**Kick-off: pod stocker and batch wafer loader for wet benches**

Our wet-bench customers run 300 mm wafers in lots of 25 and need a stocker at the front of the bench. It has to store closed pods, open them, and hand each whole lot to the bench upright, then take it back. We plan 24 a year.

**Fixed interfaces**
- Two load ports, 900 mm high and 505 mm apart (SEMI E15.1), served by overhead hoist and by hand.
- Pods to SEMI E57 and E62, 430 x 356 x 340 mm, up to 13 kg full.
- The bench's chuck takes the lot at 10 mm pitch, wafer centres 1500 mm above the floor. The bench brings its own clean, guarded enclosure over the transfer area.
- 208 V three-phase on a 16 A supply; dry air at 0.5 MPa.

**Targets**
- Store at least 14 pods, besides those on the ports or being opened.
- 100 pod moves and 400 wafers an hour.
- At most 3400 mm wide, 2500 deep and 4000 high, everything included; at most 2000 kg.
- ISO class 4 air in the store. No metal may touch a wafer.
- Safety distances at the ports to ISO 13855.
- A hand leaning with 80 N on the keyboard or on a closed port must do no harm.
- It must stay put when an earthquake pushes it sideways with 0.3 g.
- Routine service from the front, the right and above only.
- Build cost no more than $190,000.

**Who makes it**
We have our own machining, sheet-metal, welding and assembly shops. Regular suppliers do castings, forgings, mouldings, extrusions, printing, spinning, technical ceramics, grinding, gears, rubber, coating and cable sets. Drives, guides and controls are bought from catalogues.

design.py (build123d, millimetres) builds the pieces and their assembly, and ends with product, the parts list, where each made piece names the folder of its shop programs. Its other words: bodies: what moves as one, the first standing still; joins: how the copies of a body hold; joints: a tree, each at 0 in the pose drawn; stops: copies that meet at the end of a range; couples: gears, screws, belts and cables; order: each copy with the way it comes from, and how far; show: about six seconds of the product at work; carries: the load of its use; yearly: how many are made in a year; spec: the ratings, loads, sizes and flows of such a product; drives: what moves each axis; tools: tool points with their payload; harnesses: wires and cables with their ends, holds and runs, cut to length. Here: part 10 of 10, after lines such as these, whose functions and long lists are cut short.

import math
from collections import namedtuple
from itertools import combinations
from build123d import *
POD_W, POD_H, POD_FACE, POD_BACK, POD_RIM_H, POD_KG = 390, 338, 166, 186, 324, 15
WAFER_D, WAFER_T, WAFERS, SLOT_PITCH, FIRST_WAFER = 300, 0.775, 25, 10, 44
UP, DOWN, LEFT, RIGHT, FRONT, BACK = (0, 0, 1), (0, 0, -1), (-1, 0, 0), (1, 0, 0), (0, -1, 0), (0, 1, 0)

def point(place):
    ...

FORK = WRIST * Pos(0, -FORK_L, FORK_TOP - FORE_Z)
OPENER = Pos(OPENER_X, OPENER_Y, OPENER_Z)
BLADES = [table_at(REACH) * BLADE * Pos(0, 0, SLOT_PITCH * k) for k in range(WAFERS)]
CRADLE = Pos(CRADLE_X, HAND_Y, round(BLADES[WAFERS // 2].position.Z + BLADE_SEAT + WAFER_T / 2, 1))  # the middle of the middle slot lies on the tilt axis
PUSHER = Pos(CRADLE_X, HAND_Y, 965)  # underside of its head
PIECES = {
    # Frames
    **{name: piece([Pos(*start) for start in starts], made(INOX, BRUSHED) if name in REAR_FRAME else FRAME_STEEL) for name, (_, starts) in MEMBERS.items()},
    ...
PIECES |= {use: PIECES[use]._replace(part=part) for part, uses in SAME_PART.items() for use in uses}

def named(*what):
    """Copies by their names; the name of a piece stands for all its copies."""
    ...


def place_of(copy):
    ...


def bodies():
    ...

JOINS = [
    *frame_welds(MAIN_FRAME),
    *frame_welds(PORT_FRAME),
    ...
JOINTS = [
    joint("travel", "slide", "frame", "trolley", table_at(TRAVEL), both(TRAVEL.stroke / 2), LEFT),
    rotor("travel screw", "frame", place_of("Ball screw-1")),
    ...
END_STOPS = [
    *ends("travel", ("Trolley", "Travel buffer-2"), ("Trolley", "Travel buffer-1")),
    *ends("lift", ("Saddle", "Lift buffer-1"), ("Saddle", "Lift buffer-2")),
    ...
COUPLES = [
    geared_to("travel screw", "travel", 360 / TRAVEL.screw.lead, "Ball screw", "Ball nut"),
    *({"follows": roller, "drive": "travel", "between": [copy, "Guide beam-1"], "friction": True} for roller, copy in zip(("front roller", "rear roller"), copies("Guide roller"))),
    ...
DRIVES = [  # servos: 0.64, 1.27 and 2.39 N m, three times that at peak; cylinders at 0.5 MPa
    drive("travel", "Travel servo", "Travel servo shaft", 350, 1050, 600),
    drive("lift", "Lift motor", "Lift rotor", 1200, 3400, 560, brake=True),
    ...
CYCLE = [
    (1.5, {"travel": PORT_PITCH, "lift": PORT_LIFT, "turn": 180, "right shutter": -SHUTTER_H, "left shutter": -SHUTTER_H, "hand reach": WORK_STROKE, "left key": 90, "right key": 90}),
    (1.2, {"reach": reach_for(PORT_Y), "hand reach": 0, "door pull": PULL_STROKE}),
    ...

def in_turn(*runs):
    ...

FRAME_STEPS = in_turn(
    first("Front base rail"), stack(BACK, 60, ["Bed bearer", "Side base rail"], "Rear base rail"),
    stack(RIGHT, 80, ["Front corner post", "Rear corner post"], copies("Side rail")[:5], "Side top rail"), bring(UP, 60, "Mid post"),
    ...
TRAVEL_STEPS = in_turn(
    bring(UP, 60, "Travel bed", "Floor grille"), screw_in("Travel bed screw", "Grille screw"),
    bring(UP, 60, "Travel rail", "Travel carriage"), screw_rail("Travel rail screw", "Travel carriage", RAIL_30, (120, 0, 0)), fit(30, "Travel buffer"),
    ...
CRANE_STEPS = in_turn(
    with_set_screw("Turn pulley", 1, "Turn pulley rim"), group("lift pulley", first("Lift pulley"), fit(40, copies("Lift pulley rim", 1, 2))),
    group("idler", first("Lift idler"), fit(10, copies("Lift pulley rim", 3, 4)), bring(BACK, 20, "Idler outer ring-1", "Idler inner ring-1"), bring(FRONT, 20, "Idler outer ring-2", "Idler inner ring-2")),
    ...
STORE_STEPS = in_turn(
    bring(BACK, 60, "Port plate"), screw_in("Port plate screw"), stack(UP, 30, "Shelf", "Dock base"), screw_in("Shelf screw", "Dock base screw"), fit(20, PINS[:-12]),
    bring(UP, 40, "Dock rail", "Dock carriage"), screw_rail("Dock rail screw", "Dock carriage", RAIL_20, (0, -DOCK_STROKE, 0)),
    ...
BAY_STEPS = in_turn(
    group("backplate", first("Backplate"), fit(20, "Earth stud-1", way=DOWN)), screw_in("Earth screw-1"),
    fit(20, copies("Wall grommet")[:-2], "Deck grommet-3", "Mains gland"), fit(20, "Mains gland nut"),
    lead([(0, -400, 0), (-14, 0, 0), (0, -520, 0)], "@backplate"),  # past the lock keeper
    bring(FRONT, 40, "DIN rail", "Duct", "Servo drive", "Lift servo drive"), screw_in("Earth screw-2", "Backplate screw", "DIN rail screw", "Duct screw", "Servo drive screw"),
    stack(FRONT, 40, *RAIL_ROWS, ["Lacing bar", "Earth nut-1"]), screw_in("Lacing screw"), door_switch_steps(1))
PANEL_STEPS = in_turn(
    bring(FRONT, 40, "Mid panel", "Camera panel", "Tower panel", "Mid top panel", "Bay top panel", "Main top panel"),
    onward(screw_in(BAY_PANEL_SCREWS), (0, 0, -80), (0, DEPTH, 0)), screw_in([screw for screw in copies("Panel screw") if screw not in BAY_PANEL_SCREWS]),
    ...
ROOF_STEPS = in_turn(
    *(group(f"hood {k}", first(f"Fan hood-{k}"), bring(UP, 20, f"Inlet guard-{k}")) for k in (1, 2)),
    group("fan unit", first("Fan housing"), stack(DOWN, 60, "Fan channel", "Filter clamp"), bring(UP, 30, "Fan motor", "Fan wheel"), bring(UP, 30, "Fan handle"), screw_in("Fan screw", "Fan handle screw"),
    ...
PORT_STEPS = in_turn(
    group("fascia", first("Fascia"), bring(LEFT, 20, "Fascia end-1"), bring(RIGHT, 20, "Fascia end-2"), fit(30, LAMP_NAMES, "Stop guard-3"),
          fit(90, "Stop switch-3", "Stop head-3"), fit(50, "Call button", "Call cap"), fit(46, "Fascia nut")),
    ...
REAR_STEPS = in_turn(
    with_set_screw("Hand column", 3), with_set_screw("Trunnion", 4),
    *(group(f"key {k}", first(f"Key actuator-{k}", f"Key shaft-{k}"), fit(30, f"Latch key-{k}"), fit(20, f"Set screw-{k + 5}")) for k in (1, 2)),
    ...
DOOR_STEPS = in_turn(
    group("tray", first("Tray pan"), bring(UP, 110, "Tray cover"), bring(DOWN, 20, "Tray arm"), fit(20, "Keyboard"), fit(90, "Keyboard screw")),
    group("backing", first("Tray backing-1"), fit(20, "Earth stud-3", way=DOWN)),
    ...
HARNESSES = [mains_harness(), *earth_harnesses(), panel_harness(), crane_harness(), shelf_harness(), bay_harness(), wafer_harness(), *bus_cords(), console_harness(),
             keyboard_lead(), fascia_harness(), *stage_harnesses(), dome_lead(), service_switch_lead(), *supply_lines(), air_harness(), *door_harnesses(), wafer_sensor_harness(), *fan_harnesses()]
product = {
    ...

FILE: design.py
    "pieces": {part or name: entry if "bought" in entry else {"folder": name.lower().replace(" ", "_")} | entry for name, (_, entry, _, part) in PIECES.items()},
    "bodies": bodies(),
    "joins": JOINS,
    "joints": JOINTS,
    "stops": END_STOPS,
    "couples": COUPLES,
    "drives": DRIVES,
    "tools": [
        {"on": "Fork-1", "at": point(FORK), "payload_kg": POD_KG},
        {"on": "Opener stage-1", "at": point(OPENER), "payload_kg": POD_KG},
        {"on": "Blade-13", "at": point(BLADES[12]), "payload_kg": 3.2},
        {"on": "Cradle back-1", "at": point(CRADLE), "payload_kg": 3.2},
        {"on": "Pusher head-1", "at": point(PUSHER), "payload_kg": 3.2},
    ],
    "carries": [{"on": [seat_copy], "newtons": 10 * POD_KG} for seat_copy in ("Shelf-3", "Port stage-1", "Port stage-2")] + [{"on": ["Tray cover-1"], "newtons": 100}],
    # Supply: 208 V 3~ PE, 16 A, through the bay's floor to the main breaker. Branch breakers of 6 A: 24 V supply, fans.
    # 208 V behind the two contactors: four two-axis drives (travel and turn; reach and hand lift; hand turn and hand reach; tilt and pusher)
    #   and the lift's drive; to each motor 4 x 0.75 screened and an encoder lead, to lift, hand lift, tilt and pusher a 24 V brake pair.
    # 208 V, 1.7 A: both fans, by 3 x 0.75 to the inlet under the roof, the socket box and the fan switch.
    # 24 V, 3 A: the drives' logic. 24 V, 8 A: controller, network switch, signal blocks and safety relays. Their outputs, limited to 2 A each, feed
    #   screens, buzzer, light tower and the port's block, which serves lamps, tag readers, port camera and both valve islands (IO-Link).
    # Inputs: presence sensors, seat plungers, the crane's pod seat sensor, call and reset buttons; through the islands the air drives' switches, the mapper
    #   with the door's height, and both wafer sensors. Safety relay 1: three stop buttons, both door switches, seven hatch switches and the docking switch.
    #   Safety relay 2: the light curtain, muted only while both shutter switches are made; otherwise it holds the crane to its safe speed, 250 mm/s
    #   and 50 on the lift. In series the relays brake all servos (SS1), cut the valves and dump the air at once, and drop the contactors 0.3 s later.
    # Curtain 10 ms, relay 15, braking from the safe speed 35: ISO 13855 asks 2000 x 0.06 = 120 at a resolution of 14, and the pod stays 126 behind the
    #   beams, the fork 207.
    # Air at 0.5 MPa: 8 mm hose through the air unit to both islands; 4 mm to shutters, dock, pod turn, pod clamp, keys, door pull, door lift and cups.
    #   Without current all drives vent, which sets the brakes of shutters and door lift. The soft start fills these from below, and the others toward the end
    #   where they stand, so that each next stroke runs against its flow control. Works vacuum, 60 L/min: 6 mm hoses to both long actuators.
    "harnesses": HARNESSES,
    "order": in_turn(FRAME_STEPS, TRAVEL_STEPS, CRANE_STEPS, STORE_STEPS, BAY_STEPS, PANEL_STEPS, ROOF_STEPS, PORT_STEPS, REAR_STEPS, DOOR_STEPS),
    "show": [{"move": move | {"left fan": 720 * k, "right fan": 720 * k}, "seconds": seconds} for k, (seconds, move) in enumerate(CYCLE, 1)],
    "spec": {
        "grams": 1700000,
        "size": [3055, 2305, 3590],  # over anchors, docking tabs and fan hoods
        "wafer": WAFER_D,
        "volts": 208,
        "watts": 4000,
        "mates": [
            *([copy, "load port", point(place_of(copy)), list(UP)] for copy in named("Port stage", "Opener stage", "Shelf-3")),
            ["Port door-1", "port door"],
            ["Cradle comb-1", "wafer slots 300"],
            ["Blade-25", "end effector 300"],
        ],
    },
}
